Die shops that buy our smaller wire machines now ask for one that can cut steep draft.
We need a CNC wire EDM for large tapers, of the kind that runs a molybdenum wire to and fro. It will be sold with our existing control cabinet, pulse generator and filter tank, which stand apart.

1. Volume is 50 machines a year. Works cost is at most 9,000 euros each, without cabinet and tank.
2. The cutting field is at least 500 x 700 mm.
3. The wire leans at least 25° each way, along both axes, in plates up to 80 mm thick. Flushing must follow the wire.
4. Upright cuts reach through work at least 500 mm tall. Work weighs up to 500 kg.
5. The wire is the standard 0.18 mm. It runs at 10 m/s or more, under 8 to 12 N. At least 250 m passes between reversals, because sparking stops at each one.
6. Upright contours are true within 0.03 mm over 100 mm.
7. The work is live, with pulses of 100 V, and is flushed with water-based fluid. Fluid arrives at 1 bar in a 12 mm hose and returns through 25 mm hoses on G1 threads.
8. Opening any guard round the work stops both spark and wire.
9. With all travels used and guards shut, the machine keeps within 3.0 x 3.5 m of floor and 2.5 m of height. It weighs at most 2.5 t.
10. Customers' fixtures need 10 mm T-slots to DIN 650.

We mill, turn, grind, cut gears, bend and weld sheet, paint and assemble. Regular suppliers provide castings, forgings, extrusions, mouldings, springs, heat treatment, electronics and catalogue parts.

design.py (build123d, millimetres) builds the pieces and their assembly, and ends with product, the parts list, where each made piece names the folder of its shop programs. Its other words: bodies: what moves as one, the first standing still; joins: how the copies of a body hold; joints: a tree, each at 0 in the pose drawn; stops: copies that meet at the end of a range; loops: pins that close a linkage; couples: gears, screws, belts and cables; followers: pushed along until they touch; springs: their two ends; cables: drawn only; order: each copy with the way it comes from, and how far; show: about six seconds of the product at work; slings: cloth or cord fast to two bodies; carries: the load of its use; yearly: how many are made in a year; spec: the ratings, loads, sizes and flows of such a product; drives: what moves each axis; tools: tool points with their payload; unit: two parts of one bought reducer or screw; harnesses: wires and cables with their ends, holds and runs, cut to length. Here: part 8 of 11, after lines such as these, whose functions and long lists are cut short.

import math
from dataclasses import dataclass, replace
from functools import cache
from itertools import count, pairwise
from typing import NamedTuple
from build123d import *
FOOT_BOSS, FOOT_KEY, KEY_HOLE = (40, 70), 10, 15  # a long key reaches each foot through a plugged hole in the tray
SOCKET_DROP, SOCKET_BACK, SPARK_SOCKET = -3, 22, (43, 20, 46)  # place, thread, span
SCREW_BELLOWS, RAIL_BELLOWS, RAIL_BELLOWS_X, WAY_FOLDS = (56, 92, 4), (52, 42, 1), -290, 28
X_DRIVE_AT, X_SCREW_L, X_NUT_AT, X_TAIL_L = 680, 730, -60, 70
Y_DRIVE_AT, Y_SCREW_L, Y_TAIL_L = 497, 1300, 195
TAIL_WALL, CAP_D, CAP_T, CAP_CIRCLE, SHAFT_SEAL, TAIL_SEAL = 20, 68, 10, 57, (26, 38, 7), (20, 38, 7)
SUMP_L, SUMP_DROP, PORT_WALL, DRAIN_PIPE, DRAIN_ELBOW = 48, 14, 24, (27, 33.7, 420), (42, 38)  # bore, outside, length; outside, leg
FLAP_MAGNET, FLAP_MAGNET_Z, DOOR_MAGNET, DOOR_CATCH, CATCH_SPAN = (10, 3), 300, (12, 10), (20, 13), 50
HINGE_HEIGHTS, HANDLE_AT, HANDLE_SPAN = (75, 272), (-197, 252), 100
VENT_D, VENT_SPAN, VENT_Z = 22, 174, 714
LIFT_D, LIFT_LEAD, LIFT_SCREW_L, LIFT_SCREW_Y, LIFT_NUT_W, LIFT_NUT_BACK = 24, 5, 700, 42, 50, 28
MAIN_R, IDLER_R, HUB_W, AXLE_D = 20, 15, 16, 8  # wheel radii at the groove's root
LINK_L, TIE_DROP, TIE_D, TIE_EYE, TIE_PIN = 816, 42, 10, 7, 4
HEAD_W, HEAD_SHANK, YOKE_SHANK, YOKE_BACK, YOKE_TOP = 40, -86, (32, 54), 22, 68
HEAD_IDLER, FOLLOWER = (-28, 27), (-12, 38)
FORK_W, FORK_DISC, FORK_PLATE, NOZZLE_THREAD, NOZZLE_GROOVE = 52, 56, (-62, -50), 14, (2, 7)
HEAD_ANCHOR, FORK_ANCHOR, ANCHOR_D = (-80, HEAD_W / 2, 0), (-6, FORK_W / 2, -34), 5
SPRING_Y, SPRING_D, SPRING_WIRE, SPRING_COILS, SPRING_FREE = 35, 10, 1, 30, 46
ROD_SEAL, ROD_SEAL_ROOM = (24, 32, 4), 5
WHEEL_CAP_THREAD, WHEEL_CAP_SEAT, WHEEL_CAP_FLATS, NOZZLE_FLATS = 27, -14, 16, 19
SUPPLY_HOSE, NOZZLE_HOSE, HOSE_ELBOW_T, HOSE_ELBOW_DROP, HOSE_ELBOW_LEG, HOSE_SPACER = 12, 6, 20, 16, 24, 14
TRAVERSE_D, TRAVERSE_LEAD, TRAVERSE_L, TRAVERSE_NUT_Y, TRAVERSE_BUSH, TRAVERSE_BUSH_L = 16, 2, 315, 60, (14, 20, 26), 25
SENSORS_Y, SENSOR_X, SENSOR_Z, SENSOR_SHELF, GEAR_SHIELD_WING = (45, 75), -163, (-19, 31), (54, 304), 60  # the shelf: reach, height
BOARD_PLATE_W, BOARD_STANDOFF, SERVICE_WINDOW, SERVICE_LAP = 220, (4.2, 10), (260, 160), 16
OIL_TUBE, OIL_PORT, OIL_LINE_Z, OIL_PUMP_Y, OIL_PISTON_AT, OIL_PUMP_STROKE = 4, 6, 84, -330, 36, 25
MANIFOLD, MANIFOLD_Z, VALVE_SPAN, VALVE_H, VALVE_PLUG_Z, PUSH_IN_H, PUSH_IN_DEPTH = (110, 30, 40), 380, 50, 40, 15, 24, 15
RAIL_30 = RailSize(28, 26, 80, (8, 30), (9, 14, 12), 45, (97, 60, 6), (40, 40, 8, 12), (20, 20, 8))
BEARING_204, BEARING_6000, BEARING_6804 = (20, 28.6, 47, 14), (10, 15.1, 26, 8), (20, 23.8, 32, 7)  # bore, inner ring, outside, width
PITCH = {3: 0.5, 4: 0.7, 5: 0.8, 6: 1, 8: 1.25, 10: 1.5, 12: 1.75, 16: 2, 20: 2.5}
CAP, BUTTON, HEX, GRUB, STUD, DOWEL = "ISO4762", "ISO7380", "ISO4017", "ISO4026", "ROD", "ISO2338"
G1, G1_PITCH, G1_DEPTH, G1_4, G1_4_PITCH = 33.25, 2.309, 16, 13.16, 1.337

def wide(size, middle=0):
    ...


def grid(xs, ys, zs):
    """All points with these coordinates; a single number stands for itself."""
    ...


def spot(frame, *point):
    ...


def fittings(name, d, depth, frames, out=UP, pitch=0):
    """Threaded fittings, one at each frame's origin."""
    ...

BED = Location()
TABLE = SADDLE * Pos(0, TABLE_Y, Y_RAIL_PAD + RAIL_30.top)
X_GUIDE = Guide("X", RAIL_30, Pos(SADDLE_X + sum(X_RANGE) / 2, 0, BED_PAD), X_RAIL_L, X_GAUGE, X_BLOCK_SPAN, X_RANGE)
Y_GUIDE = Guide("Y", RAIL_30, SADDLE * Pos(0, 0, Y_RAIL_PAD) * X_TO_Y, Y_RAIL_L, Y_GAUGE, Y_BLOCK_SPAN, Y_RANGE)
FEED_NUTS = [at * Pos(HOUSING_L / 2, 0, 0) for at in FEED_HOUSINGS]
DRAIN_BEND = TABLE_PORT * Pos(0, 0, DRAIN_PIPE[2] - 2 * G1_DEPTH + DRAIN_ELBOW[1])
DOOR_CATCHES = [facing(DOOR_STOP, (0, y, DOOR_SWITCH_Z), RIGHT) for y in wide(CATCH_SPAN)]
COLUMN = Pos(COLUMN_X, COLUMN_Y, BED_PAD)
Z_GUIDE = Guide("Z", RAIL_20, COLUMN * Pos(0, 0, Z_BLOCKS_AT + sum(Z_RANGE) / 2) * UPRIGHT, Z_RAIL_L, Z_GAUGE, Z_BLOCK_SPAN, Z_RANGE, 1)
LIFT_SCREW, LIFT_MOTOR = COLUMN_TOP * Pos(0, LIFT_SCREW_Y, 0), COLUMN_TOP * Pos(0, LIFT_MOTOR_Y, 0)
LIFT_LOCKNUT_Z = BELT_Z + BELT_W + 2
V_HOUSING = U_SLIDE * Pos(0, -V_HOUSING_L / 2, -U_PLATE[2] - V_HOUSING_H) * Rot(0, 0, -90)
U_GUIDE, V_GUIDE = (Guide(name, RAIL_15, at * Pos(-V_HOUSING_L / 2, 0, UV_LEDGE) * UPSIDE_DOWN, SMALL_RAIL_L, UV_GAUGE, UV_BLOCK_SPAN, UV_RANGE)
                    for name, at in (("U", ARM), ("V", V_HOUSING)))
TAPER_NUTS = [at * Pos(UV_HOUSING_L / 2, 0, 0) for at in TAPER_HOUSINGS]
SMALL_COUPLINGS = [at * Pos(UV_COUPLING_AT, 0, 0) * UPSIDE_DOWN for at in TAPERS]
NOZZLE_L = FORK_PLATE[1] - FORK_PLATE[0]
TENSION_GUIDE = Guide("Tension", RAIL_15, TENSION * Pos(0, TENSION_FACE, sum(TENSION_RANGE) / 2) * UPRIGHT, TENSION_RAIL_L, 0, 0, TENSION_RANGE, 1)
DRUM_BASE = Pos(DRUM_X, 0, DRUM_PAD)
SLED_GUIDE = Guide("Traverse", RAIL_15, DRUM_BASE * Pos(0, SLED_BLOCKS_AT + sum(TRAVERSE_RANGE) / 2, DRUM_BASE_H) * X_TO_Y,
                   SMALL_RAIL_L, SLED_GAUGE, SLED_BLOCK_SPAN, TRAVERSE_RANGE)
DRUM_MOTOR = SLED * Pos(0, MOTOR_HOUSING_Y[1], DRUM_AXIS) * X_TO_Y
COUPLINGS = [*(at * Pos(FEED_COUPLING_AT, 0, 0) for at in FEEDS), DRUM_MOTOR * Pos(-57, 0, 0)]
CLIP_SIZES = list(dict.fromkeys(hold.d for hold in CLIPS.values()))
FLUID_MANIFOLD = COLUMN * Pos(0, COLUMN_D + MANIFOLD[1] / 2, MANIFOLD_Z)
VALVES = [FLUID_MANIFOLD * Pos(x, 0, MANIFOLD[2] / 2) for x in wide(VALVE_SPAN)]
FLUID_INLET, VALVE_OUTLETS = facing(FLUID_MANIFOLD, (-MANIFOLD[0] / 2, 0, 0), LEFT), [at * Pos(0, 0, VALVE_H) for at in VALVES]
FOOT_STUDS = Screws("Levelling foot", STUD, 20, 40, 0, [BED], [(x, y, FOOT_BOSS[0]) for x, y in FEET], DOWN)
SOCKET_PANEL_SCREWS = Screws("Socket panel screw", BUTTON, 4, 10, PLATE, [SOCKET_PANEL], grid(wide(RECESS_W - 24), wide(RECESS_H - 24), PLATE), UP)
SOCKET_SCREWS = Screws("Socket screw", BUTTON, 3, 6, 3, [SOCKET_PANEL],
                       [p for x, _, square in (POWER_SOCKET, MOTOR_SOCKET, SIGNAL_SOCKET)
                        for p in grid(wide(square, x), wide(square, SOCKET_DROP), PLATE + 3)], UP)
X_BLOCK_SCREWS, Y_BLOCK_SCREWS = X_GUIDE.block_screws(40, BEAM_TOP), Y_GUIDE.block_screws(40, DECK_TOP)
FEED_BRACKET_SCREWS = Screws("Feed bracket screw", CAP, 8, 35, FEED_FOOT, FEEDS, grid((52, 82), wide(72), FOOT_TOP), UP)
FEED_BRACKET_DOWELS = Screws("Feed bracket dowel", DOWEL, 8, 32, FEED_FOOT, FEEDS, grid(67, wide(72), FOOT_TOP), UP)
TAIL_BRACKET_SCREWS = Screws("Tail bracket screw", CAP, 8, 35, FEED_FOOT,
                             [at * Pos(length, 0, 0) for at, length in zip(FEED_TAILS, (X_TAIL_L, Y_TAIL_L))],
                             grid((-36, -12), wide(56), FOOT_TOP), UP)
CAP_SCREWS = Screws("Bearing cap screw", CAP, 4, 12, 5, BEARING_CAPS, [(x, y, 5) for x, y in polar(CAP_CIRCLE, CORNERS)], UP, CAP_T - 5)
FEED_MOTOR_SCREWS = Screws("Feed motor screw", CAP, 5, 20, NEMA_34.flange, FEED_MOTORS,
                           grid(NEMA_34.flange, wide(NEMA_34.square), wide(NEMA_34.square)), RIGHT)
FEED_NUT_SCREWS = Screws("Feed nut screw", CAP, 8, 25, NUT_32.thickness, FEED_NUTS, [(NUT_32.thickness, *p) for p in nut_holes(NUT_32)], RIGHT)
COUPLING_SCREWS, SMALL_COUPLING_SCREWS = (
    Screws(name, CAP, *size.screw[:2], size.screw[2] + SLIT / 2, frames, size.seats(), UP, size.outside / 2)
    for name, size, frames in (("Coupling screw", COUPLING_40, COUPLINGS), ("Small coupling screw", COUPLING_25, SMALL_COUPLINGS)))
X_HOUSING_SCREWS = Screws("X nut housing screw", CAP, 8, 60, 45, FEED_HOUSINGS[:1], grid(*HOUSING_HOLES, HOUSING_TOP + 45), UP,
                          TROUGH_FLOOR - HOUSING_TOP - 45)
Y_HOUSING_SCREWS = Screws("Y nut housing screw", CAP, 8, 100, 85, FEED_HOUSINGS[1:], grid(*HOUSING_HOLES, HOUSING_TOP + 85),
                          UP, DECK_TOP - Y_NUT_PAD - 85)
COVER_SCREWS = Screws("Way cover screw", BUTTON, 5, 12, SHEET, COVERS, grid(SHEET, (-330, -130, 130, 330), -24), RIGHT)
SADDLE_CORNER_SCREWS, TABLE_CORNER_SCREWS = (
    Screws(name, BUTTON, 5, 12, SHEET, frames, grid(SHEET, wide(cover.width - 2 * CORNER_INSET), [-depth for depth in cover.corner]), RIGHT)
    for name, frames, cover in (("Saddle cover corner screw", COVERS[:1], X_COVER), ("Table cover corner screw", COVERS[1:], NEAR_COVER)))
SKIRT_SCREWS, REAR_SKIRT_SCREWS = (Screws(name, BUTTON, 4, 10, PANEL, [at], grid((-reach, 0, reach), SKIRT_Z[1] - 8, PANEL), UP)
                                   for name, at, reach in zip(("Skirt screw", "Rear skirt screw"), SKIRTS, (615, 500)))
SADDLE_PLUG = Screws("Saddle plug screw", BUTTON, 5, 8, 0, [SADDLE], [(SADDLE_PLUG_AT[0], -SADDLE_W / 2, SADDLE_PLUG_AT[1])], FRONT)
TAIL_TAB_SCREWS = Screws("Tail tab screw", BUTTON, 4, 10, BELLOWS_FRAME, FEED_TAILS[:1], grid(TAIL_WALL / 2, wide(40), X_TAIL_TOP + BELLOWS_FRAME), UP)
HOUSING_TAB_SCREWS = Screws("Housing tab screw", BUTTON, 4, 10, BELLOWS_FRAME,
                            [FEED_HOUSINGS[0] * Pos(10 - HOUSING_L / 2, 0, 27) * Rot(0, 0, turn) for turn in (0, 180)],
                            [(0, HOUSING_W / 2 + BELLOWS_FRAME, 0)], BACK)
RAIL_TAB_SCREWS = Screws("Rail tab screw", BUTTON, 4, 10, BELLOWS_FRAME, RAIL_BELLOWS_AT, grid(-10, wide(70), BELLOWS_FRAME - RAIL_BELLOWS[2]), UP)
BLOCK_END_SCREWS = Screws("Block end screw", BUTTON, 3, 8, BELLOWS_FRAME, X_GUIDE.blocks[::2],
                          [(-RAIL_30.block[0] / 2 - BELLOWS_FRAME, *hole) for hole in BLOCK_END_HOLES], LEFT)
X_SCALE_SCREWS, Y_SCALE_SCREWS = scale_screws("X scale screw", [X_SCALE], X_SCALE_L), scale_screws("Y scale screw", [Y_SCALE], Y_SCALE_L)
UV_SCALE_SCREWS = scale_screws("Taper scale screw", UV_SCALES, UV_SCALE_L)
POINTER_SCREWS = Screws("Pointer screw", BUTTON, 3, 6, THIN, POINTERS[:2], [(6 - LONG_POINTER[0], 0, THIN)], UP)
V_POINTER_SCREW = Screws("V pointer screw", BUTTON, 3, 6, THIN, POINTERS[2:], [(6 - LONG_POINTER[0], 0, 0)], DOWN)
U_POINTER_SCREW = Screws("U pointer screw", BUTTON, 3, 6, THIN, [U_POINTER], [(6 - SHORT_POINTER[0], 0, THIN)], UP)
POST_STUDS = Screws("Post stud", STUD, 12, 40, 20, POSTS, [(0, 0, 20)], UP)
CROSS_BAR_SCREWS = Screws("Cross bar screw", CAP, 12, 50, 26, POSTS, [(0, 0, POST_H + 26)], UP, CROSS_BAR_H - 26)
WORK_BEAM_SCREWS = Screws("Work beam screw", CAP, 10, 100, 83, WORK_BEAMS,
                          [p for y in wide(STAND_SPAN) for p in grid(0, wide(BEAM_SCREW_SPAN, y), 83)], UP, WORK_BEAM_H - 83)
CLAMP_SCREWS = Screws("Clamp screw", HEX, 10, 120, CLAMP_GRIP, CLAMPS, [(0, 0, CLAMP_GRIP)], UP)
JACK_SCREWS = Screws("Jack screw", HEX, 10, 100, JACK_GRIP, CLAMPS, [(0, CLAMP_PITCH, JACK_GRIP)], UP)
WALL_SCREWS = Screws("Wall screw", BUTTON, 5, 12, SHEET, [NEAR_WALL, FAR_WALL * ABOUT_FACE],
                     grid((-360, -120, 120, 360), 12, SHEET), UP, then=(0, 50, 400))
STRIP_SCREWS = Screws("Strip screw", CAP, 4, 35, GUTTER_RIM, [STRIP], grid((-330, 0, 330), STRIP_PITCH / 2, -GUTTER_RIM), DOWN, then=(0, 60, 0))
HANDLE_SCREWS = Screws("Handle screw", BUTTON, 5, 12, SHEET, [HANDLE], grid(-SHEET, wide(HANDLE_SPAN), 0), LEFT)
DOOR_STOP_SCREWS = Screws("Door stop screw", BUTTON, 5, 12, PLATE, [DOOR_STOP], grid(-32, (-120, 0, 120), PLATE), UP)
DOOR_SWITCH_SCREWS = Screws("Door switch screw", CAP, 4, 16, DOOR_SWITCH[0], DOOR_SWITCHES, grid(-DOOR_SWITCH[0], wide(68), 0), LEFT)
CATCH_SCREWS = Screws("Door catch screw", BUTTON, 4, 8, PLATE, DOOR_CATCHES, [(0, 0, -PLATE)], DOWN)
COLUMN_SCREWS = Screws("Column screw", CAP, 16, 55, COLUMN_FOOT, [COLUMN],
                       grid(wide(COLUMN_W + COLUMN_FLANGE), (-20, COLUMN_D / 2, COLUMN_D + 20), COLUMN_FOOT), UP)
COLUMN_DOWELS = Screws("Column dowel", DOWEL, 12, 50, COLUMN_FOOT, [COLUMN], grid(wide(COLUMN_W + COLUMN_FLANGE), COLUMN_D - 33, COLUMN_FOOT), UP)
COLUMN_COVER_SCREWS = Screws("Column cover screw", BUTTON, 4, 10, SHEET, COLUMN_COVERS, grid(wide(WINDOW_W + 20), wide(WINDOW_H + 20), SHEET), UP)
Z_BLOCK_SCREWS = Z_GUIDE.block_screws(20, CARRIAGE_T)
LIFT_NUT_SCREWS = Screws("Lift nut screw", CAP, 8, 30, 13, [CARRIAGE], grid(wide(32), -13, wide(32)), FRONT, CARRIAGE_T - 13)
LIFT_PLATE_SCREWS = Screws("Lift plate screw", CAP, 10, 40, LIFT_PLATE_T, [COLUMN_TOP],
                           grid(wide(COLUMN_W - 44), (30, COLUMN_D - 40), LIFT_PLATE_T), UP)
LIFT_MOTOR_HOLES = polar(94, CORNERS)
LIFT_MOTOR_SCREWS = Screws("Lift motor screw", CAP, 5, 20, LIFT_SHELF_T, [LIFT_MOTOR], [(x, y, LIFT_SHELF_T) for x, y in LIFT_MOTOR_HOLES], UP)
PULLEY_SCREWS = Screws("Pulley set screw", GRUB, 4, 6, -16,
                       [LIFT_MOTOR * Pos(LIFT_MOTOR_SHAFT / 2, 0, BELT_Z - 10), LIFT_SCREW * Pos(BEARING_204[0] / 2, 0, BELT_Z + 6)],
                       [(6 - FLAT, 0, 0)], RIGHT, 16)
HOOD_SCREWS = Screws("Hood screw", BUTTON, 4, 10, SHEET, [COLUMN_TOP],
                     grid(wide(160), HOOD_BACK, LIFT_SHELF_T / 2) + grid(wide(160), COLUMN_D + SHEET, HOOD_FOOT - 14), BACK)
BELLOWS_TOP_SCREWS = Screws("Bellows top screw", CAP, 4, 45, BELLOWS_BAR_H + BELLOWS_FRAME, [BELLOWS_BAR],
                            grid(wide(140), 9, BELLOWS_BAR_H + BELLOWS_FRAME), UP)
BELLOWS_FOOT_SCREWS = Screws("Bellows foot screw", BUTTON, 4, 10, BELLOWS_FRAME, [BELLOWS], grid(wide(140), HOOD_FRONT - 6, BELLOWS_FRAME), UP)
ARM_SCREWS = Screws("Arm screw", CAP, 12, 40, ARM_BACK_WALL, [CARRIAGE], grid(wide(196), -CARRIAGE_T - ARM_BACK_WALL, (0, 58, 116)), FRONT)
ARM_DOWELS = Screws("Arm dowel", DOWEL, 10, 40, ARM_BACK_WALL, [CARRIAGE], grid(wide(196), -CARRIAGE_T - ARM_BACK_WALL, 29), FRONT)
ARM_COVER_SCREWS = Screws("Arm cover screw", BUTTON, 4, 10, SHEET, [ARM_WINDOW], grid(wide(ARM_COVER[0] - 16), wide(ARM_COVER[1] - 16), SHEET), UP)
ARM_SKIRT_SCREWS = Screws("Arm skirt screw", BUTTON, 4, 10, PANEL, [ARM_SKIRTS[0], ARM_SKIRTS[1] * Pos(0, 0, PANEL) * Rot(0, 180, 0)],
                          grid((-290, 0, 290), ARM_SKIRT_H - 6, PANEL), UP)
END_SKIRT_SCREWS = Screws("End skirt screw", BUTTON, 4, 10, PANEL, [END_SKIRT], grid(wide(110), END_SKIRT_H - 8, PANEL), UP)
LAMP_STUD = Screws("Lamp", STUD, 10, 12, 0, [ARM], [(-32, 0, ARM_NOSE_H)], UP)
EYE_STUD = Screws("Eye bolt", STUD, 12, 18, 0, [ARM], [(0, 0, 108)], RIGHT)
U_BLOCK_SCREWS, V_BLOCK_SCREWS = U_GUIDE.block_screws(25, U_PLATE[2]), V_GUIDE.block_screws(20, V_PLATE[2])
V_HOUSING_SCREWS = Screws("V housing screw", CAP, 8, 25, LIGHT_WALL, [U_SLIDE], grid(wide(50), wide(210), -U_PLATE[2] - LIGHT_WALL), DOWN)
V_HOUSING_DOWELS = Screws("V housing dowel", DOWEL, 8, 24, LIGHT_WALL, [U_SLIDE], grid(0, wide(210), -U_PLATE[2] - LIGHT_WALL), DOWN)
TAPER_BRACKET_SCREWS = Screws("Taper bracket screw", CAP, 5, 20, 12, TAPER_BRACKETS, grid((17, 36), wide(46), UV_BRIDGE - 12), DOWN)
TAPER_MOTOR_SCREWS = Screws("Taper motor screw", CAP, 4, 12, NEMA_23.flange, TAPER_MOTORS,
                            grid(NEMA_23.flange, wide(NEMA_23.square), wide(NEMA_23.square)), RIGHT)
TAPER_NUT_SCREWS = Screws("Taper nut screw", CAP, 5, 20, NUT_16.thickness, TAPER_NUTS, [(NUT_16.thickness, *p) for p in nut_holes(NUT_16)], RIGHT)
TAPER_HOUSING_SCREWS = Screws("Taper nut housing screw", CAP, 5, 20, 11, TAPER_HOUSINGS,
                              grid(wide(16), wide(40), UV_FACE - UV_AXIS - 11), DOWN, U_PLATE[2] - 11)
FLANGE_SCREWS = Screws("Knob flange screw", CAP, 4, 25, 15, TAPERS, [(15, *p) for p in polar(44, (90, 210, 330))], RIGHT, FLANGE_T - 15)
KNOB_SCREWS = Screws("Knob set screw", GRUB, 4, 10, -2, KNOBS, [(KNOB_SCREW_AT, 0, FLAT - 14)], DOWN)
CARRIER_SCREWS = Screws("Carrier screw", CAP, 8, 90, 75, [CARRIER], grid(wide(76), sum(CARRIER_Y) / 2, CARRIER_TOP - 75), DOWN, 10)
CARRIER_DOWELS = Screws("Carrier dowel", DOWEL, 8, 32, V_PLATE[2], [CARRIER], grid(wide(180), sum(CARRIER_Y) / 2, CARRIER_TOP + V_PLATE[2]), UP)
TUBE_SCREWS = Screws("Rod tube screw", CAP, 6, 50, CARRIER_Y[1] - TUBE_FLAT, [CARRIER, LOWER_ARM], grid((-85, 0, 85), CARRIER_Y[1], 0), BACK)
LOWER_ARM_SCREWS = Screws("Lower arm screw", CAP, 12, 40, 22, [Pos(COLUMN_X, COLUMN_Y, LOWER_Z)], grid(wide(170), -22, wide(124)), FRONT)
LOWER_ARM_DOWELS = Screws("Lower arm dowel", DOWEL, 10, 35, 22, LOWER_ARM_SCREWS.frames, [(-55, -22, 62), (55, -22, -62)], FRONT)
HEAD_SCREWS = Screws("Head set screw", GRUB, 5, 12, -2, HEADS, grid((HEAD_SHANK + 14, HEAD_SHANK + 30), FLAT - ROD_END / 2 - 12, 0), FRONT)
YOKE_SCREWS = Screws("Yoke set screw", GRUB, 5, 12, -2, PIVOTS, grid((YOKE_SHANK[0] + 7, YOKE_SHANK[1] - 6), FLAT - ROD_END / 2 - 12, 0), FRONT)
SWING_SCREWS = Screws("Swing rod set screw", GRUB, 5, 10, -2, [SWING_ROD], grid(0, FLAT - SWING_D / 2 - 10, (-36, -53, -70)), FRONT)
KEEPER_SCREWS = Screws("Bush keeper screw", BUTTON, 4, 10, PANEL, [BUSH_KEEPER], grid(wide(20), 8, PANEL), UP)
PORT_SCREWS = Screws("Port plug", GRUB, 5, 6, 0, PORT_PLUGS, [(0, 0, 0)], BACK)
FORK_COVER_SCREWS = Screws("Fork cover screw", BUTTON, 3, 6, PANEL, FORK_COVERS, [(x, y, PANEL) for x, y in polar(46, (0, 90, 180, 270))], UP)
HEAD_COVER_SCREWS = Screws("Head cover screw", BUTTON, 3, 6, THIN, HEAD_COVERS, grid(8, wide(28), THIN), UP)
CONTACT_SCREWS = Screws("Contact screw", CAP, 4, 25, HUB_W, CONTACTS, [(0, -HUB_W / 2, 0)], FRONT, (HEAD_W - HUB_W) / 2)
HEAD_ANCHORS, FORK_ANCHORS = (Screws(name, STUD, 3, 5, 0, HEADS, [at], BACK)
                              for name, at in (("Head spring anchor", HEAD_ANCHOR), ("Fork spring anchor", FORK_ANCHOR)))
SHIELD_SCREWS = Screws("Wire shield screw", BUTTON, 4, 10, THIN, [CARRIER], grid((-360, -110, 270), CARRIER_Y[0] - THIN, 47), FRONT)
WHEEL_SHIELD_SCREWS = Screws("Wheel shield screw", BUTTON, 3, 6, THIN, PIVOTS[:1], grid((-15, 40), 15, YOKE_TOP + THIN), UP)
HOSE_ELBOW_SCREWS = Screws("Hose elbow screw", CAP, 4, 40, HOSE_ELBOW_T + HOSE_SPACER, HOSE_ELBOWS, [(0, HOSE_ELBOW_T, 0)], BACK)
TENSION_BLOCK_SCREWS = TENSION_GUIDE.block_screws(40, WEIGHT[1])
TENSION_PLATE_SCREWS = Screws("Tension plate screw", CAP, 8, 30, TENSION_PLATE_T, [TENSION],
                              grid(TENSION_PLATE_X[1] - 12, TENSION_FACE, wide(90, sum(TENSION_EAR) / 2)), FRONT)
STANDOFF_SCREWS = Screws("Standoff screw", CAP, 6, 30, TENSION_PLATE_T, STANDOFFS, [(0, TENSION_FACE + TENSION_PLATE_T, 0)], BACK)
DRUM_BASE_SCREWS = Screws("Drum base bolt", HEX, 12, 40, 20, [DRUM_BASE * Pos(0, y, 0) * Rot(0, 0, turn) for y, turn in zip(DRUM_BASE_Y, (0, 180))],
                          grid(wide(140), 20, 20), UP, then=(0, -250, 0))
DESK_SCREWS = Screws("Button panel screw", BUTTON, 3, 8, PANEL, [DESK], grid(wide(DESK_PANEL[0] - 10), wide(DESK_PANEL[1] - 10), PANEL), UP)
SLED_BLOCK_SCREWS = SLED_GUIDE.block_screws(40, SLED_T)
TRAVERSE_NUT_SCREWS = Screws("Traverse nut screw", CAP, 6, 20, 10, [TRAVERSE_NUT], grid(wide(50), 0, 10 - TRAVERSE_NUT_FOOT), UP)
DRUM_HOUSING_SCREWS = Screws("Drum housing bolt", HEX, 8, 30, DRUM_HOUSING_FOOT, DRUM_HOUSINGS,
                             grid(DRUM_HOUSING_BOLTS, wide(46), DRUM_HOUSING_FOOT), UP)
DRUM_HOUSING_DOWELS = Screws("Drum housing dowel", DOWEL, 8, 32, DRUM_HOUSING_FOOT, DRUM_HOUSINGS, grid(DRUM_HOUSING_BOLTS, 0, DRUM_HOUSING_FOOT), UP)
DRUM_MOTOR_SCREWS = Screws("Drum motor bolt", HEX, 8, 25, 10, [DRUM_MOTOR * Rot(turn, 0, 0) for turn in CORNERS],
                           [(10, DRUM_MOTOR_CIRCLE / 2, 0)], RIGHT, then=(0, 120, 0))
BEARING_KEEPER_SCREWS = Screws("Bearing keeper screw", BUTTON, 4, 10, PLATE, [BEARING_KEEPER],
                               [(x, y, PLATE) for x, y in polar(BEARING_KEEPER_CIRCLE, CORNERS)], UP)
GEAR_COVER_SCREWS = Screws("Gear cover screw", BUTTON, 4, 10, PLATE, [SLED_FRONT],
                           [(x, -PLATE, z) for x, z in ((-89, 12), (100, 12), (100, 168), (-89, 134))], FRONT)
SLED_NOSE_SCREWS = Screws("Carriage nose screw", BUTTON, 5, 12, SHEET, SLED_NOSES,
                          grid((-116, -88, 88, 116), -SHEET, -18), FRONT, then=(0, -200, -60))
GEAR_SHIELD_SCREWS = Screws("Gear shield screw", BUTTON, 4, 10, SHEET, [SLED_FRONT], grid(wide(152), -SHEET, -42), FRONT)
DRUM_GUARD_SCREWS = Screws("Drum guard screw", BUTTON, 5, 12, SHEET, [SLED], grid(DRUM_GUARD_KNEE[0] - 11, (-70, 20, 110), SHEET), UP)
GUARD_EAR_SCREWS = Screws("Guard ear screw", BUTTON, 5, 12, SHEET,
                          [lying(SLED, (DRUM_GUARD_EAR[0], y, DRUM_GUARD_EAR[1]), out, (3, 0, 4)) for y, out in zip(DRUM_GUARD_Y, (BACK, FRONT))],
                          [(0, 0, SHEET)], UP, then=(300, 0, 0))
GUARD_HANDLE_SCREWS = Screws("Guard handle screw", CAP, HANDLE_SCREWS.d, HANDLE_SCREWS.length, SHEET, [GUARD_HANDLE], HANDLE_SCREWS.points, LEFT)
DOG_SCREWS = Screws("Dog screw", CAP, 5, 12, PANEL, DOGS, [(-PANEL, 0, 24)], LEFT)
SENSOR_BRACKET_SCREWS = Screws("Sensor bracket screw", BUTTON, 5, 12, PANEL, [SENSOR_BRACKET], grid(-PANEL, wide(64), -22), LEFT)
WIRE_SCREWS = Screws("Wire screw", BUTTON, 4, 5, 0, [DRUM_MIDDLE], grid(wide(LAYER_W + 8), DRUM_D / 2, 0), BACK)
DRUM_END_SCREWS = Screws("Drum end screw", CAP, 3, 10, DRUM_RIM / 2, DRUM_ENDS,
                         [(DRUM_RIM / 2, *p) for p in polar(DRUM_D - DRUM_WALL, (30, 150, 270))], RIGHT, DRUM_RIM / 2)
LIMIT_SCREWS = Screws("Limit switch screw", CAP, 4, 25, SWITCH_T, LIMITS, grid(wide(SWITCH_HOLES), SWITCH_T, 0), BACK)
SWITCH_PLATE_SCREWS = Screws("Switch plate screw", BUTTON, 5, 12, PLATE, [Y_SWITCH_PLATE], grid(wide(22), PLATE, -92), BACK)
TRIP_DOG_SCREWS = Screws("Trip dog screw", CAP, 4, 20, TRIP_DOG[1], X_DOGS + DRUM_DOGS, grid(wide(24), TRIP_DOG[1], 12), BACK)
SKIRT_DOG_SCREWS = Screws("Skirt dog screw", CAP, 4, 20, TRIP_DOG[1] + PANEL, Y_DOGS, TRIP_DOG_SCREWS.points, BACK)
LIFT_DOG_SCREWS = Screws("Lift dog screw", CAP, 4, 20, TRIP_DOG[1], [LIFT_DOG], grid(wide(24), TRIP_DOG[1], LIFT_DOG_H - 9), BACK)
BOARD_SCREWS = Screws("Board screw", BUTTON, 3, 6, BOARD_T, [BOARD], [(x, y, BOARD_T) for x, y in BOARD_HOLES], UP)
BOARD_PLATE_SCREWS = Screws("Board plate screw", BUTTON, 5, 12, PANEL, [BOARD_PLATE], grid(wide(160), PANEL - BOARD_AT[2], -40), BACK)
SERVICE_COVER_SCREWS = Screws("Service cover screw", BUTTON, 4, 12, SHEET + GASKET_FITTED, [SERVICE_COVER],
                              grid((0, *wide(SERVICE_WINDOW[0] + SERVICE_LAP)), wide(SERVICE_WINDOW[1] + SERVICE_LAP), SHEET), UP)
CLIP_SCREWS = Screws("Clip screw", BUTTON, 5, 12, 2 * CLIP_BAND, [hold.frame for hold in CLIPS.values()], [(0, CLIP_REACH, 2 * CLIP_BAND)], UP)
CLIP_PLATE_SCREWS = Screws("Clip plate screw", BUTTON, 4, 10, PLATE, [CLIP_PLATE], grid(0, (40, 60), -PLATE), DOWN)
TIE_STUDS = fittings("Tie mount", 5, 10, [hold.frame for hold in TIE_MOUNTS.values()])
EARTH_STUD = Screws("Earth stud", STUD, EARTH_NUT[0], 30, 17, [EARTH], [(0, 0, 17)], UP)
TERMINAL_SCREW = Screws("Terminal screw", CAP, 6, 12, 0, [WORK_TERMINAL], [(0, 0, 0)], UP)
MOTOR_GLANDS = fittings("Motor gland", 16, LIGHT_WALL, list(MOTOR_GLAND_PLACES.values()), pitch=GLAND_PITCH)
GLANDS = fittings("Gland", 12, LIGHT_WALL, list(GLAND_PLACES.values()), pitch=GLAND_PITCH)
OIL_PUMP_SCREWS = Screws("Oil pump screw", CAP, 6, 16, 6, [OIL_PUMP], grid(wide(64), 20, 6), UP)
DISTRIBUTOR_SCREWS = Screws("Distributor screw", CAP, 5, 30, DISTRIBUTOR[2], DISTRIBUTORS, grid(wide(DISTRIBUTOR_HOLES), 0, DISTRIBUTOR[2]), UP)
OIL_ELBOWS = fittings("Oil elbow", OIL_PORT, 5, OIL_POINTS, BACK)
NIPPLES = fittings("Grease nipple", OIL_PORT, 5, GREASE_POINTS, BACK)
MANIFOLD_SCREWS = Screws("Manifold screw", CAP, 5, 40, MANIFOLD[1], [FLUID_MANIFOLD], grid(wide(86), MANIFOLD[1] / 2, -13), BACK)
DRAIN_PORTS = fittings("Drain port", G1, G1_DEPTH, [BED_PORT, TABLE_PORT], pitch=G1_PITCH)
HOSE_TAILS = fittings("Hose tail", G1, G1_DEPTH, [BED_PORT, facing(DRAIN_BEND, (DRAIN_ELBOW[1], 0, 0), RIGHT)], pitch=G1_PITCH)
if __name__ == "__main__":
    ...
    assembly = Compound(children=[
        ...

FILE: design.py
        *LOWER_ARM_SCREWS.placed(),  # Lower arm screw

        *HEAD_SCREWS.placed(),  # Head set screw
        *YOKE_SCREWS.placed(),  # Yoke set screw
        *SWING_SCREWS.placed(),  # Swing rod set screw
        *KEEPER_SCREWS.placed(),  # Bush keeper screw
        *FORK_COVER_SCREWS.placed(),  # Fork cover screw
        *HEAD_COVER_SCREWS.placed(),  # Head cover screw
        *CONTACT_SCREWS.placed(),  # Contact screw
        *SHIELD_SCREWS.placed(),  # Wire shield screw
        *WHEEL_SHIELD_SCREWS.placed(),  # Wheel shield screw
        *HOSE_ELBOW_SCREWS.placed(),  # Hose elbow screw
        *TENSION_BLOCK_SCREWS.placed(),  # Tension block screw
        *TENSION_PLATE_SCREWS.placed(),  # Tension plate screw
        *STANDOFF_SCREWS.placed(),  # Standoff screw
        *DRUM_BASE_SCREWS.placed(),  # Drum base bolt
        *DESK_SCREWS.placed(),  # Button panel screw
        *SLED_BLOCK_SCREWS.placed(),  # Traverse block screw
        *TRAVERSE_NUT_SCREWS.placed(),  # Traverse nut screw
        *DRUM_HOUSING_SCREWS.placed(),  # Drum housing bolt
        *DRUM_MOTOR_SCREWS.placed(),  # Drum motor bolt
        *GEAR_COVER_SCREWS.placed(),  # Gear cover screw
        *SLED_NOSE_SCREWS.placed(),  # Carriage nose screw
        *DRUM_GUARD_SCREWS.placed(),  # Drum guard screw
        *GUARD_HANDLE_SCREWS.placed(),  # Guard handle screw
        *DOG_SCREWS.placed(),  # Dog screw
        *SENSOR_BRACKET_SCREWS.placed(),  # Sensor bracket screw
        *WIRE_SCREWS.placed(),  # Wire screw
        *FEED_BRACKET_DOWELS.placed(),  # Feed bracket dowel
        *COLUMN_DOWELS.placed(),  # Column dowel
        *DRUM_HOUSING_DOWELS.placed(),  # Drum housing dowel
        *GEAR_SHIELD_SCREWS.placed(),  # Gear shield screw
        *BEARING_KEEPER_SCREWS.placed(),  # Bearing keeper screw
        *LIMIT_SCREWS.placed(),  # Limit switch screw
        *TRIP_DOG_SCREWS.placed(),  # Trip dog screw
        *SKIRT_DOG_SCREWS.placed(),  # Skirt dog screw
        *BOARD_SCREWS.placed(),  # Board screw
        *BOARD_PLATE_SCREWS.placed(),  # Board plate screw
        *SERVICE_COVER_SCREWS.placed(),  # Service cover screw
        *CLIP_SCREWS.placed(),  # Clip screw
        *CLIP_PLATE_SCREWS.placed(),  # Clip plate screw
        *TERMINAL_SCREW.placed(),  # Terminal screw
        *LIFT_DOG_SCREWS.placed(),  # Lift dog screw
        *PORT_SCREWS.placed(),  # Port plug
        *OIL_PUMP_SCREWS.placed(),  # Oil pump screw
        *DISTRIBUTOR_SCREWS.placed(),  # Distributor screw
        *MANIFOLD_SCREWS.placed(),  # Manifold screw
        *SADDLE_CORNER_SCREWS.placed(),  # Saddle cover corner screw
        *TABLE_CORNER_SCREWS.placed(),  # Table cover corner screw
        *REAR_SKIRT_SCREWS.placed(),  # Rear skirt screw
        *SADDLE_PLUG.placed(),  # Saddle plug screw
        *TAIL_TAB_SCREWS.placed(),  # Tail tab screw
        *HOUSING_TAB_SCREWS.placed(),  # Housing tab screw
        *RAIL_TAB_SCREWS.placed(),  # Rail tab screw
        *BLOCK_END_SCREWS.placed(),  # Block end screw
        *JACK_SCREWS.placed(),  # Jack screw
        *CATCH_SCREWS.placed(),  # Door catch screw
        *GUARD_EAR_SCREWS.placed(),  # Guard ear screw
        *SWITCH_PLATE_SCREWS.placed(),  # Switch plate screw
        *ARM_DOWELS.placed(),  # Arm dowel
        *V_HOUSING_DOWELS.placed(),  # V housing dowel
        *CARRIER_DOWELS.placed(),  # Carrier dowel
        *LOWER_ARM_DOWELS.placed(),  # Lower arm dowel
    ])

# ---------------------------------------------------------------- Product

GREY, BLACK, CREAM, OXIDE = "#d2d5d6 paint", "#1f2023 paint", "#dcdcd0 paint", "#5a2420 paint"
IRON, SHEET_STEEL, MILD, C45, SHAFT_STEEL = "cast iron", "steel DC01", "mild steel S235", "steel C45", "hardened shaft steel"
STAINLESS, ALUMINIUM, BRONZE, BRASS = "stainless steel 304", "aluminium 6061-T6", "bronze CuSn12", "brass C360"
ACETAL, PHENOLIC = "acetal (POM)", "phenolic laminate"

MADE = {
    (IRON, BLACK): ["Bed"],
    (IRON, GREY): ["Saddle", "Table", "Column", "Lower arm", "Upper arm", "V housing", "U plate", "V plate", "Drum base", "Drum carriage",
                   "Gear housing", "Motor housing", "Feed bracket", "X tail bracket", "Y tail bracket", "Feed nut housing"],
    (SHEET_STEEL, GREY): ["Saddle cover", "Near table cover", "Far table cover", "Cover cheek", "Saddle cover trim", "Table cover trim",
                          "Table skirt", "Rear skirt", "Near wall", "Far wall", "Side flap", "Near door", "Far door", "Service cover", "Hood",
                          "Hood side", "Arm cover", "Column cover", "Arm skirt", "End skirt", "Carriage nose", "Drum guard"],
    (SHEET_STEEL, BLACK): ["Gear cover"],
    (SHEET_STEEL, OXIDE): ["Gear shield"],
    (SHEET_STEEL, "white paint"): ["Button panel"],
    (SHEET_STEEL, "zinc steel"): ["Reversal dog", "Sensor bracket", "Board plate", "Clip plate", "Bearing keeper", "Switch plate"],
    (MILD, GREY): ["Guard post", "Lift plate", "Tension plate"],
    (MILD, "zinc steel"): ["Tension weight", "Standoff", "Bearing cap", "Carrier"],
    (C45, "blackened steel"): ["Lift carriage", "Strap clamp", "Trip dog", "Lift dog", "Drum pinion", "Counter gear", "Traverse gear"],
    (C45, "steel"): ["Lift screw", "Traverse screw", "Drum shaft"],
    ("stainless steel 420", "stainless steel"): ["Cross bar", "Work beam", "Main axle"],
    (SHAFT_STEEL, "chrome"): ["Connecting rod", "Swing rod"],
    (STAINLESS, "stainless steel"): ["Socket panel", "Door latch", "Door stop", "Pointer", "U pointer", "Wire shield", "Wheel shield", "Rod tube",
                                     "Tie rod", "Head", "Head cover", "Guide fork", "Fork cover", "Upper yoke", "Lower yoke", "Upper swing block",
                                     "Lower swing block", "Bush keeper", "Drum", "Fork spring"],
    ("aluminium 5052-H32", "aluminium"): ["X scale", "Y scale", "Taper scale"],
    ("aluminium 6063-T6", CREAM): ["Ribbed strip"],
    (ALUMINIUM, "aluminium"): ["Taper bracket", "Taper nut housing", "Knob flange", "Bellows bar", "Fluid manifold"],
    (BRONZE, "bronze"): ["Lift nut", "Traverse nut", "Counter pinion"],
    (BRASS, "brass"): ["Nozzle", "Wheel cap"],
    ("brass C260", "brass"): ["Contact tag"],
    (ACETAL, "black plastic"): ["Knob", "Flinger", "Contact bush", "Hose spacer"],
    (PHENOLIC, "#8a4030 plastic"): ["Insulating post", "Drum end"],
    ("foam", "black rubber"): ["Service gasket"],
    ("FR4", "green plastic"): ["Relay board"],
}
GUIDES = (X_GUIDE, Y_GUIDE, Z_GUIDE, U_GUIDE, V_GUIDE, SLED_GUIDE, TENSION_GUIDE)
ALL_SCREWS = (
    SOCKET_PANEL_SCREWS, SOCKET_SCREWS, X_BLOCK_SCREWS, Y_BLOCK_SCREWS, FEED_BRACKET_SCREWS, TAIL_BRACKET_SCREWS, CAP_SCREWS, FEED_MOTOR_SCREWS,
    FEED_NUT_SCREWS, COUPLING_SCREWS, SMALL_COUPLING_SCREWS, X_HOUSING_SCREWS, Y_HOUSING_SCREWS, COVER_SCREWS, SKIRT_SCREWS, X_SCALE_SCREWS,
    Y_SCALE_SCREWS, UV_SCALE_SCREWS, POINTER_SCREWS, V_POINTER_SCREW, U_POINTER_SCREW, POST_STUDS, CROSS_BAR_SCREWS, WORK_BEAM_SCREWS, CLAMP_SCREWS,
    WALL_SCREWS, STRIP_SCREWS, HANDLE_SCREWS, DOOR_STOP_SCREWS, DOOR_SWITCH_SCREWS, COLUMN_SCREWS, COLUMN_COVER_SCREWS, Z_BLOCK_SCREWS,
    LIFT_NUT_SCREWS, LIFT_PLATE_SCREWS, LIFT_MOTOR_SCREWS, PULLEY_SCREWS, HOOD_SCREWS, BELLOWS_TOP_SCREWS, BELLOWS_FOOT_SCREWS, ARM_SCREWS,
    ARM_COVER_SCREWS, ARM_SKIRT_SCREWS, END_SKIRT_SCREWS, U_BLOCK_SCREWS, V_BLOCK_SCREWS, V_HOUSING_SCREWS, TAPER_BRACKET_SCREWS, TAPER_MOTOR_SCREWS,
    TAPER_NUT_SCREWS, TAPER_HOUSING_SCREWS, FLANGE_SCREWS, KNOB_SCREWS, CARRIER_SCREWS, TUBE_SCREWS, LOWER_ARM_SCREWS, HEAD_SCREWS, YOKE_SCREWS,
    SWING_SCREWS, KEEPER_SCREWS, FORK_COVER_SCREWS, HEAD_COVER_SCREWS, CONTACT_SCREWS, SHIELD_SCREWS, WHEEL_SHIELD_SCREWS, HOSE_ELBOW_SCREWS,
    TENSION_BLOCK_SCREWS, TENSION_PLATE_SCREWS, STANDOFF_SCREWS, DRUM_BASE_SCREWS, DESK_SCREWS, SLED_BLOCK_SCREWS, TRAVERSE_NUT_SCREWS,
    DRUM_HOUSING_SCREWS, DRUM_MOTOR_SCREWS, GEAR_COVER_SCREWS, SLED_NOSE_SCREWS, DRUM_GUARD_SCREWS, GUARD_HANDLE_SCREWS, DOG_SCREWS,
    SENSOR_BRACKET_SCREWS, WIRE_SCREWS, DRUM_END_SCREWS, FEED_BRACKET_DOWELS, COLUMN_DOWELS, DRUM_HOUSING_DOWELS, GEAR_SHIELD_SCREWS, LIMIT_SCREWS,
    TRIP_DOG_SCREWS, SKIRT_DOG_SCREWS, BOARD_SCREWS, BOARD_PLATE_SCREWS, SERVICE_COVER_SCREWS, CLIP_SCREWS, OIL_PUMP_SCREWS, DISTRIBUTOR_SCREWS,
    MANIFOLD_SCREWS, CLIP_PLATE_SCREWS, EARTH_STUD, TERMINAL_SCREW, LIFT_DOG_SCREWS, PORT_SCREWS, BEARING_KEEPER_SCREWS,
    SADDLE_CORNER_SCREWS, TABLE_CORNER_SCREWS, REAR_SKIRT_SCREWS, SADDLE_PLUG, TAIL_TAB_SCREWS, HOUSING_TAB_SCREWS, RAIL_TAB_SCREWS,
    BLOCK_END_SCREWS, JACK_SCREWS, CATCH_SCREWS, GUARD_EAR_SCREWS, SWITCH_PLATE_SCREWS, ARM_DOWELS, V_HOUSING_DOWELS, CARRIER_DOWELS,
    LOWER_ARM_DOWELS, *(guide.screws for guide in GUIDES))


def thread(male, d, start, end, pitch=None):
    return {"male": male, "d": d, "pitch": pitch or PITCH[d], "from": list(start), "to": list(end)}


def bought(name, grams, finish="steel", threads=(), **more):
    return {"bought": name, "grams": round(grams, 1), "finish": finish, **({"threads": list(threads)} if threads else {}), **more}


def unit(name, material=None, **parts):
    """The fixed and the moving part of a bought unit."""
    return {part.replace("_", " "): bought(name, *data, **({"material": material} if material else {})) for part, data in parts.items()}


def tapped_for(screws, piece, *frames):
    """The threads that the screws of these frames find in a piece."""
    seats = [seat for k, seat in enumerate(screws.seats(piece)) if k // len(screws.points) in (frames or [0])]
    return [thread(False, screws.d, spot(seat, 0, 0, -max(screws.grip, 0)), spot(seat, 0, 0, -screws.length), screws.pitch) for seat in seats]


def stud(d, length, pitch=None):
    return thread(True, d, (0, 0, 0), (0, 0, -length), pitch)


def guide_pieces(guide):
    size, name = guide.size, f"linear guide {guide.size.width} x {guide.length} with square blocks"
    along, across, d, depth = size.pattern
    holes = [thread(False, d, (x, y, z), (x, y, z - depth)) for x, y, z in grid(wide(along), wide(across), size.top)]
    if size == RAIL_30:
        holes.append(thread(False, OIL_PORT, size.port(), Vector(size.port()) - Vector(7, 0, 0)))
        holes += tapped_for(BLOCK_END_SCREWS, X_GUIDE.blocks[0])
    diameter, height, stud_d = size.buffer
    kilos_a_metre, block_grams = {15: (1.45, 180), 20: (2.21, 300), 28: (4.47, 880)}[size.width]
    return {f"{guide.name} rail": bought(name, kilos_a_metre * guide.length), f"{guide.name} block": bought(name, block_grams, threads=holes),
            f"{guide.name} buffer": bought(f"stop buffer {diameter} x {height} with stud M{stud_d}", diameter - 6, "black rubber",
                                           [stud(stud_d, 2 * stud_d)])}


PIECES = {name: {"folder": name.lower().replace(" ", "_"), "material": material, "finish": finish}
          for (material, finish), names in MADE.items() for name in names}
PIECES["Bed"]["threads"] = tapped_for(DRAIN_PORTS, BED) + tapped_for(MOTOR_GLANDS, BED) + tapped_for(GLANDS, BED)
PIECES["Table"]["threads"] = tapped_for(DRAIN_PORTS, TABLE, 1) + tapped_for(GLANDS, TABLE, 1, 2)
PIECES["Drum base"]["threads"] = tapped_for(MOTOR_GLANDS, DRUM_BASE, 1) + tapped_for(GLANDS, DRUM_BASE, 3, 4, 5, 6)
PIECES["Column"]["threads"] = tapped_for(GLANDS, COLUMN, 7, 8, 9)
PIECES["V housing"]["threads"] = tapped_for(MOTOR_GLANDS, V_HOUSING, 2) + tapped_for(GLANDS, V_HOUSING, 10)
PIECES["Fluid manifold"]["threads"] = tapped_for(fittings("Port", G1_4, 11, [FLUID_INLET, *VALVES], pitch=G1_4_PITCH), FLUID_MANIFOLD, 0, 1, 2)
PIECES["Lift screw"]["threads"] = [thread(True, LIFT_D, (0, 0, -LIFT_SCREW_L), (0, 0, -20), LIFT_LEAD),
                                   thread(True, 20, (0, 0, LIFT_LOCKNUT_Z - 1), (0, 0, LIFT_LOCKNUT_Z + 15), 1)]
PIECES["Lift nut"]["threads"] = [thread(False, LIFT_D, (0, 0, -25), (0, 0, 25), LIFT_LEAD)]
PIECES["Traverse screw"]["threads"] = [thread(True, TRAVERSE_D, (-100, 0, 0), (TRAVERSE_L - 106, 0, 0), TRAVERSE_LEAD)]
PIECES["Traverse nut"]["threads"] = [thread(False, TRAVERSE_D, (0, -18, 0), (0, 18, 0), TRAVERSE_LEAD)]
PIECES["Nozzle"]["threads"] = [thread(True, NOZZLE_THREAD, (0, 0, NOZZLE_GROOVE[1]), (0, 0, NOZZLE_L), 1)]
PIECES["Guide fork"]["threads"] = [thread(False, NOZZLE_THREAD, (MAIN_R, 0, FORK_PLATE[0] + NOZZLE_GROOVE[1]), (MAIN_R, 0, FORK_PLATE[1]), 1)]
PIECES["Wheel cap"]["threads"] = [thread(True, WHEEL_CAP_THREAD, (0, -HEAD_W / 2, 0), (0, WHEEL_CAP_SEAT, 0), 1)]
PIECES["Head"]["threads"] = [thread(False, WHEEL_CAP_THREAD, (HEAD_IDLER[0], -HEAD_W / 2, HEAD_IDLER[1]),
                                    (HEAD_IDLER[0], WHEEL_CAP_SEAT, HEAD_IDLER[1]), 1)]
PIECES |= {group.name: {"bought": f"{group.standard} {'M' * (group.standard != DOWEL)}{group.d}x{group.length}",
                        "finish": {BUTTON: "zinc steel", HEX: "zinc steel", DOWEL: "steel"}.get(group.standard, "blackened steel")}
           for group in ALL_SCREWS}
PIECES |= {name: piece for guide in GUIDES for name, piece in guide_pieces(guide).items()}
PIECES |= {f"{name} {part}": {"bought": f"BEARING {number}"}
           for name, number in (("Ball bearing", 6204), ("Small bearing", 6000), ("Rod bearing", 6804)) for part in ("inner", "outer")}
FEED_THREAD, FEED_NUT_PORT = [thread(True, 20, (2 * BEARING_204[3], 0, 0), (45, 0, 0), 1)], tapped_for(OIL_ELBOWS, FEED_NUTS[0], 4)
PIECES |= {
    **unit("sealed angular contact bearing 7204, ground for pairing with light preload", Thrust_bearing_inner=(35,), Thrust_bearing_outer=(75,)),
    **unit("sealed angular contact bearing 7000, ground for pairing with light preload",
           Small_thrust_bearing_inner=(6,), Small_thrust_bearing_outer=(13,)),
    **unit(f"ball screw 32 x 5 x {X_SCREW_L}", X_ball_screw=(4500, "steel", FEED_THREAD), X_ball_nut=(600, "steel", FEED_NUT_PORT)),
    **unit(f"ball screw 32 x 5 x {Y_SCREW_L}", Y_ball_screw=(7900, "steel", FEED_THREAD), Y_ball_nut=(600, "steel", FEED_NUT_PORT)),
    **unit("ball screw 16 x 4 x 480", Taper_ball_screw=(740, "steel", [thread(True, 10, (2 * BEARING_6000[3], 0, 0), (25, 0, 0), 1)]),
           Taper_ball_nut=(170, "steel", tapped_for(NIPPLES, TAPER_NUTS[0], 1))),
    **unit("three-phase stepper motor NEMA 34, 6 N m, 5 A", Feed_motor_case=(4900, "black paint"), Feed_motor_shaft=(90,)),
    **unit("three-phase stepper motor NEMA 23, 1.2 N m, 3 A", Taper_motor_case=(1025, "black paint"), Taper_motor_shaft=(24,)),
    **unit("reversible gear motor 220 V 25 W, 25:1", Lift_motor_shaft=(46,),
           Lift_motor_case=(2350, "dark grey paint", [thread(False, LIFT_MOTOR_SCREWS.d, (x, y, 0), (x, y, -12)) for x, y in LIFT_MOTOR_HOLES])),
    **unit("three-phase motor IEC 71 B5, 380 V 370 W, 1400 rpm",
           Drum_motor_case=(6700, "grey paint", tapped_for(MOTOR_GLANDS, DRUM_MOTOR, 3)), Drum_motor_shaft=(85,)),
    **unit("ceramic guide wheel 42 with sealed bearings", Main_wheel=(28,), Main_wheel_hub=(14,)),
    **unit("ceramic idler wheel 32 with sealed bearings", Idler_wheel=(18,), Idler_wheel_hub=(14,)),
    **unit("weld-on barrel hinge 10 x 60", MILD, Hinge_pin_half=(32, GREY), Hinge_socket_half=(24, GREY)),
    **unit("piano hinge 18 x 840", SHEET_STEEL, Piano_hinge_wall_leaf=(150, "steel"), Piano_hinge_flap_leaf=(105, GREY)),
    "Workpiece": bought("tool steel plate 740 x 160 x 30", 26000, prop=True),
    "Levelling foot": bought("levelling foot 100, M20", 900, "zinc steel", [thread(True, 20, (0, 0, 32), (0, 0, FOOT_BOSS[0] + FOOT_STUDS.length))]),
    "Power socket": bought("flanged circular connector 56, 12 pins, 500 V 25 A", 160, "aluminium"),
    "Motor socket": bought("flanged circular connector 50, 19 pins, 500 V 10 A", 130, "aluminium"),

    "Signal socket": bought("flanged circular connector 28, 16 pins, 250 V 5 A", 45, "aluminium"),
    "Locknut": bought("bearing locknut M20x1", 45, "blackened steel", [thread(False, 20, (0, 0, 0), (0, 0, 13), 1)]),
    "Small locknut": bought("bearing locknut M10x1", 10, "blackened steel", [thread(False, 10, (0, 0, 0), (0, 0, 8), 1)]),
    "Coupling": bought("clamping flexible coupling 40 x 50, bores 14", 150, "aluminium", tapped_for(COUPLING_SCREWS, COUPLINGS[0])),
    "Small coupling": bought("clamping flexible coupling 25 x 30, bores 8", 35, "aluminium", tapped_for(SMALL_COUPLING_SCREWS, SMALL_COUPLINGS[0])),
    "Motor pulley": bought("timing pulley 5M, 20 teeth, bore 10", 55, "aluminium", tapped_for(PULLEY_SCREWS, LIFT_MOTOR)),
    "Screw pulley": bought("timing pulley 5M, 40 teeth, bore 20", 150, "aluminium", tapped_for(PULLEY_SCREWS, LIFT_SCREW, 1)),
    "Lift belt": bought("timing belt 465-5M, 15 wide", 28, "black rubber", material="rubber"),
    "Bellows": bought("pleated way bellows 232 x 38, 20 folds", 350, "black rubber", material="fabric"),
    "Screw bellows": bought(f"pleated way bellows 112 x 92, {WAY_FOLDS} folds, 65 to 630 long", 260, "black rubber", material="fabric"),
    "Rail bellows": bought(f"pleated way bellows 104 x 42, {WAY_FOLDS} folds, 70 to 640 long", 170, "black rubber", material="fabric"),
    "Lamp": bought("gooseneck machine lamp 24 V 35 W", 650, "#33363b plastic", [thread(True, LAMP_STUD.d, (0, 0, 0), (0, 0, -LAMP_STUD.length))]),
    "Eye bolt": bought("eye bolt M12", 110, "zinc steel", [thread(True, EYE_STUD.d, (0, 0, 0), (-EYE_STUD.length, 0, 0))]),
    **{name: bought(f"bow handle {HANDLE_SPAN}, M5 inserts", 55, "black plastic",
                    [thread(False, HANDLE_SCREWS.d, (0, y, 0), (13, y, 0)) for y in wide(HANDLE_SPAN)]) for name in ("Door handle", "Guard handle")},
    "Door switch": bought("non-contact door switch 24 V", 45, "red plastic"),
    "Door catch": bought("neodymium pot magnet 20 x 13 with bush M4", 16, "zinc steel", tapped_for(CATCH_SCREWS, DOOR_CATCHES[0])),
    "Clamp washer": {"bought": "ISO7089 M10", "finish": "zinc steel"},
    "Wave washer": {"bought": "DIN137 M8", "finish": "stainless steel"},
    "Thrust washer": bought("dry-running thrust washer 8 x 15 x 0.5", 0.1, "grey plastic", material=ACETAL),
    **{group.name: bought(f"spring anchor {ANCHOR_D} x {SPRING_Y - group.points[0][1]:g} with stud M3", 2.5, "stainless steel",
                          [stud(group.d, group.length)]) for group in (HEAD_ANCHORS, FORK_ANCHORS)},
    "Counter bush": bought("oil-filled sintered bronze bush ISO 2795 12 x 16 x 30", 18, "bronze", material=BRONZE),
    "Traverse bush": bought("oil-filled sintered bronze flanged bush 14 x 20 x 28", 35, "bronze", material=BRONZE),
    "Oiler": bought("drive-in ball oiler DIN 3410 F 6", 1, "brass", material=BRASS),
    "Shoulder screw": bought("shoulder screw ISO 7379 8 x 16, M6", 12, "stainless steel",
                             [thread(True, 6, (0, HUB_W / 2, 0), (0, HUB_W / 2 + 10, 0))]),
    "Countershaft": bought("shoulder screw 12 x 34, M10", 45, "blackened steel", [thread(True, 10, (0, 17, 0), (0, 27, 0))]),
    "Wire guide": bought("ceramic wire guide 8 x 4, bore 0.19", 1, "white plastic"),
    "Power contact": {"bought": "power contact 12 x 10", "material": "tungsten carbide", "finish": "blackened steel"},
    "Nozzle elbow": bought("push-in elbow M5 for tube 6", 8, "black plastic", [thread(True, 5, (0, 0, 0), (0, -5, 0))]),
    "Supply elbow": bought("push-in union elbow for tube 12", 24, "grey plastic"),
    "Reducing elbow": bought("push-in reducing elbow for tubes 12 and 6", 19, "grey plastic"),
    "Ball bush": bought("linear ball bush LM16LUU", 135),
    "Pivot bush": bought("bronze-backed PTFE bush 8 x 10 x 12", 2.7, "bronze", material=BRONZE),
    "Tie pin": {"bought": f"ISO2338 {TIE_PIN}x{HUB_W}"},
    "Key": bought("parallel key DIN 6885 A 4 x 4 x 12", 1.4),
    "Circlip": bought("circlip DIN 471 12 x 1", 0.5) | {"flexible": True},
    "Wire layer": bought("molybdenum wire 0.18, 380 m", 99, "steel"),
    "Start button": bought("push button 22, green, 24 V", 30, "#2fb89a plastic", [thread(True, 22, (0, 0, 0), (0, 0, -12), 1)]),
    "Stop button": bought("push button 22, red, 24 V", 30, "red plastic", [thread(True, 22, (0, 0, 0), (0, 0, -12), 1)]),
    "Emergency stop": bought("emergency stop button 22, 24 V", 45, "red plastic", [thread(True, 22, (0, 0, 0), (0, 0, -12), 1)]),
    "Button nut": bought("ring nut M22x1", 2, "black plastic", [thread(False, 22, (0, 0, 0), (0, 0, -6), 1)]),
    "Proximity sensor": bought("inductive sensor M12, 24 V", 25, "chrome", [thread(True, 12, *grid(0, 0, SENSOR_Z), 1)]),
    "Sensor nut": {"bought": "ISO4035 M12x1"},
    **{name: bought("shaft seal DIN 3760 {} x {} x {}".format(*size), grams, "black rubber", material="rubber NBR")
       for name, size, grams in (("Shaft seal", SHAFT_SEAL, 5), ("Tail seal", TAIL_SEAL, 7), ("Rod seal", ROD_SEAL, 2))},
    **{name: bought(f"blanking plug for a hole of {hole}", hole ** 2 / 250, "black rubber", material="rubber NBR")
       for name, hole in (("Deck plug", KEY_HOLE), ("Tray plug", KEY_HOLE), ("Vent plug", VENT_D))},
    "Lock washer": bought("serrated lock washer DIN 6798 A 6.4", 0.3, "zinc steel"),
    "Earth nut": {"bought": "ISO4032 M6", "finish": "zinc steel"},
    "Post cap": bought("plug for square tube 20 x 2", 1.5, "#d2d5d6 plastic", material="HDPE"),
    "Flap magnet": {"bought": "MAGNET {}x{}".format(*FLAP_MAGNET)},
    "Door magnet": {"bought": "MAGNET {}x{}".format(*DOOR_MAGNET)},
    "Spark socket": bought("insulated panel socket for a 6 pin, 600 V 50 A", 18, "black plastic", [stud(SPARK_SOCKET[1], 14, 1)]),
    "Spark socket nut": bought("panel nut M20x1", 2, "black plastic", [thread(False, SPARK_SOCKET[1], (0, 0, 0), (0, 0, 5), 1)]),
    **unit("sealed limit switch with roller plunger, 1 NC, 240 V 3 A", Limit_switch=(70, "dark grey paint"), Switch_plunger=(12,)),
    "Skirt dog nut": {"bought": "ISO4032 M4", "finish": "zinc steel"},
    "Board standoff": {"bought": f"STANDOFF M3x{BOARD_STANDOFF[1]}"},
    **{group.name: {"bought": f"GLAND M{group.d}", "finish": "black plastic"} for group in (GLANDS, MOTOR_GLANDS)},
    **{f"Clip {d}": bought(f"lined P-clip DIN 3016, {d} x 15", 0.6 * d, "zinc steel") for d in CLIP_SIZES},
    "Tie mount": bought("cable tie mount with stud M5", 2, "black plastic", [stud(TIE_STUDS.d, TIE_STUDS.length)]),
    "Grease nipple": bought("grease nipple DIN 71412 A, M6", 3, "zinc steel", [stud(OIL_PORT, NIPPLES.length)]),
    **unit("hand oil pump with spring return, 0.3 l, 2 cm3 a stroke", Oil_pump=(480, "aluminium"), Oil_pump_handle=(65, "black plastic")),
    "Saddle distributor": bought("oil distributor for tube 4, five metered outlets and a plain one", 150, "aluminium"),
    "Table distributor": bought("oil distributor for tube 4, five metered outlets", 145, "aluminium"),
    "Oil elbow": bought("push-in swivel elbow M6 for tube 4", 8, "brass", [thread(True, OIL_PORT, (0, 0, 0), (0, -5, 0))]),
    **unit("mini plug valve G1/4, bore 8, 10 bar", Valve_plug=(14, "red plastic"),
           Valve_body=(85, "chrome", [stud(G1_4, 9, G1_4_PITCH), thread(False, G1_4, (0, 0, VALVE_H), (0, 0, VALVE_H - 11), G1_4_PITCH)])),
    **{name: bought(f"push-in fitting G1/4 for tube {hose}", 2.5 * hose, "chrome", [stud(G1_4, 8, G1_4_PITCH)])
       for name, hose in (("Supply fitting", SUPPLY_HOSE), ("Nozzle fitting", NOZZLE_HOSE))},
    "Hose tail": bought("hose tail G1 for hose 25", 190, "brass", [stud(G1, HOSE_TAILS.length, G1_PITCH)]),
    "Drain pipe": bought(f"galvanised pipe nipple G1 x {DRAIN_PIPE[2]}", 1030, "zinc steel",
                         [stud(G1, G1_DEPTH, G1_PITCH), thread(True, G1, *grid(0, 0, wide(G1_DEPTH, DRAIN_PIPE[2] - 1.5 * G1_DEPTH)), G1_PITCH)]),
    "Drain elbow": bought("galvanised elbow EN 10242 A1, G1", 210, "zinc steel",
                          [thread(False, G1, (0, 0, -DRAIN_ELBOW[1]), (0, 0, G1_DEPTH - DRAIN_ELBOW[1]), G1_PITCH),
                           *tapped_for(HOSE_TAILS, DRAIN_BEND, 1)]),
}


def nth(number, *names):
    return [f"{name}-{number}" for name in names]


def rings(name, *numbers):
    return [f"{name} {part}-{number}" for number in numbers for part in ("inner", "outer")]


def fixed_side(guide):
    return guide.rail_names + guide.screws.names() + guide.buffers.names()


def screws_of(*groups, frame=None):
    return [name for group in groups for name in group.names(frame)]
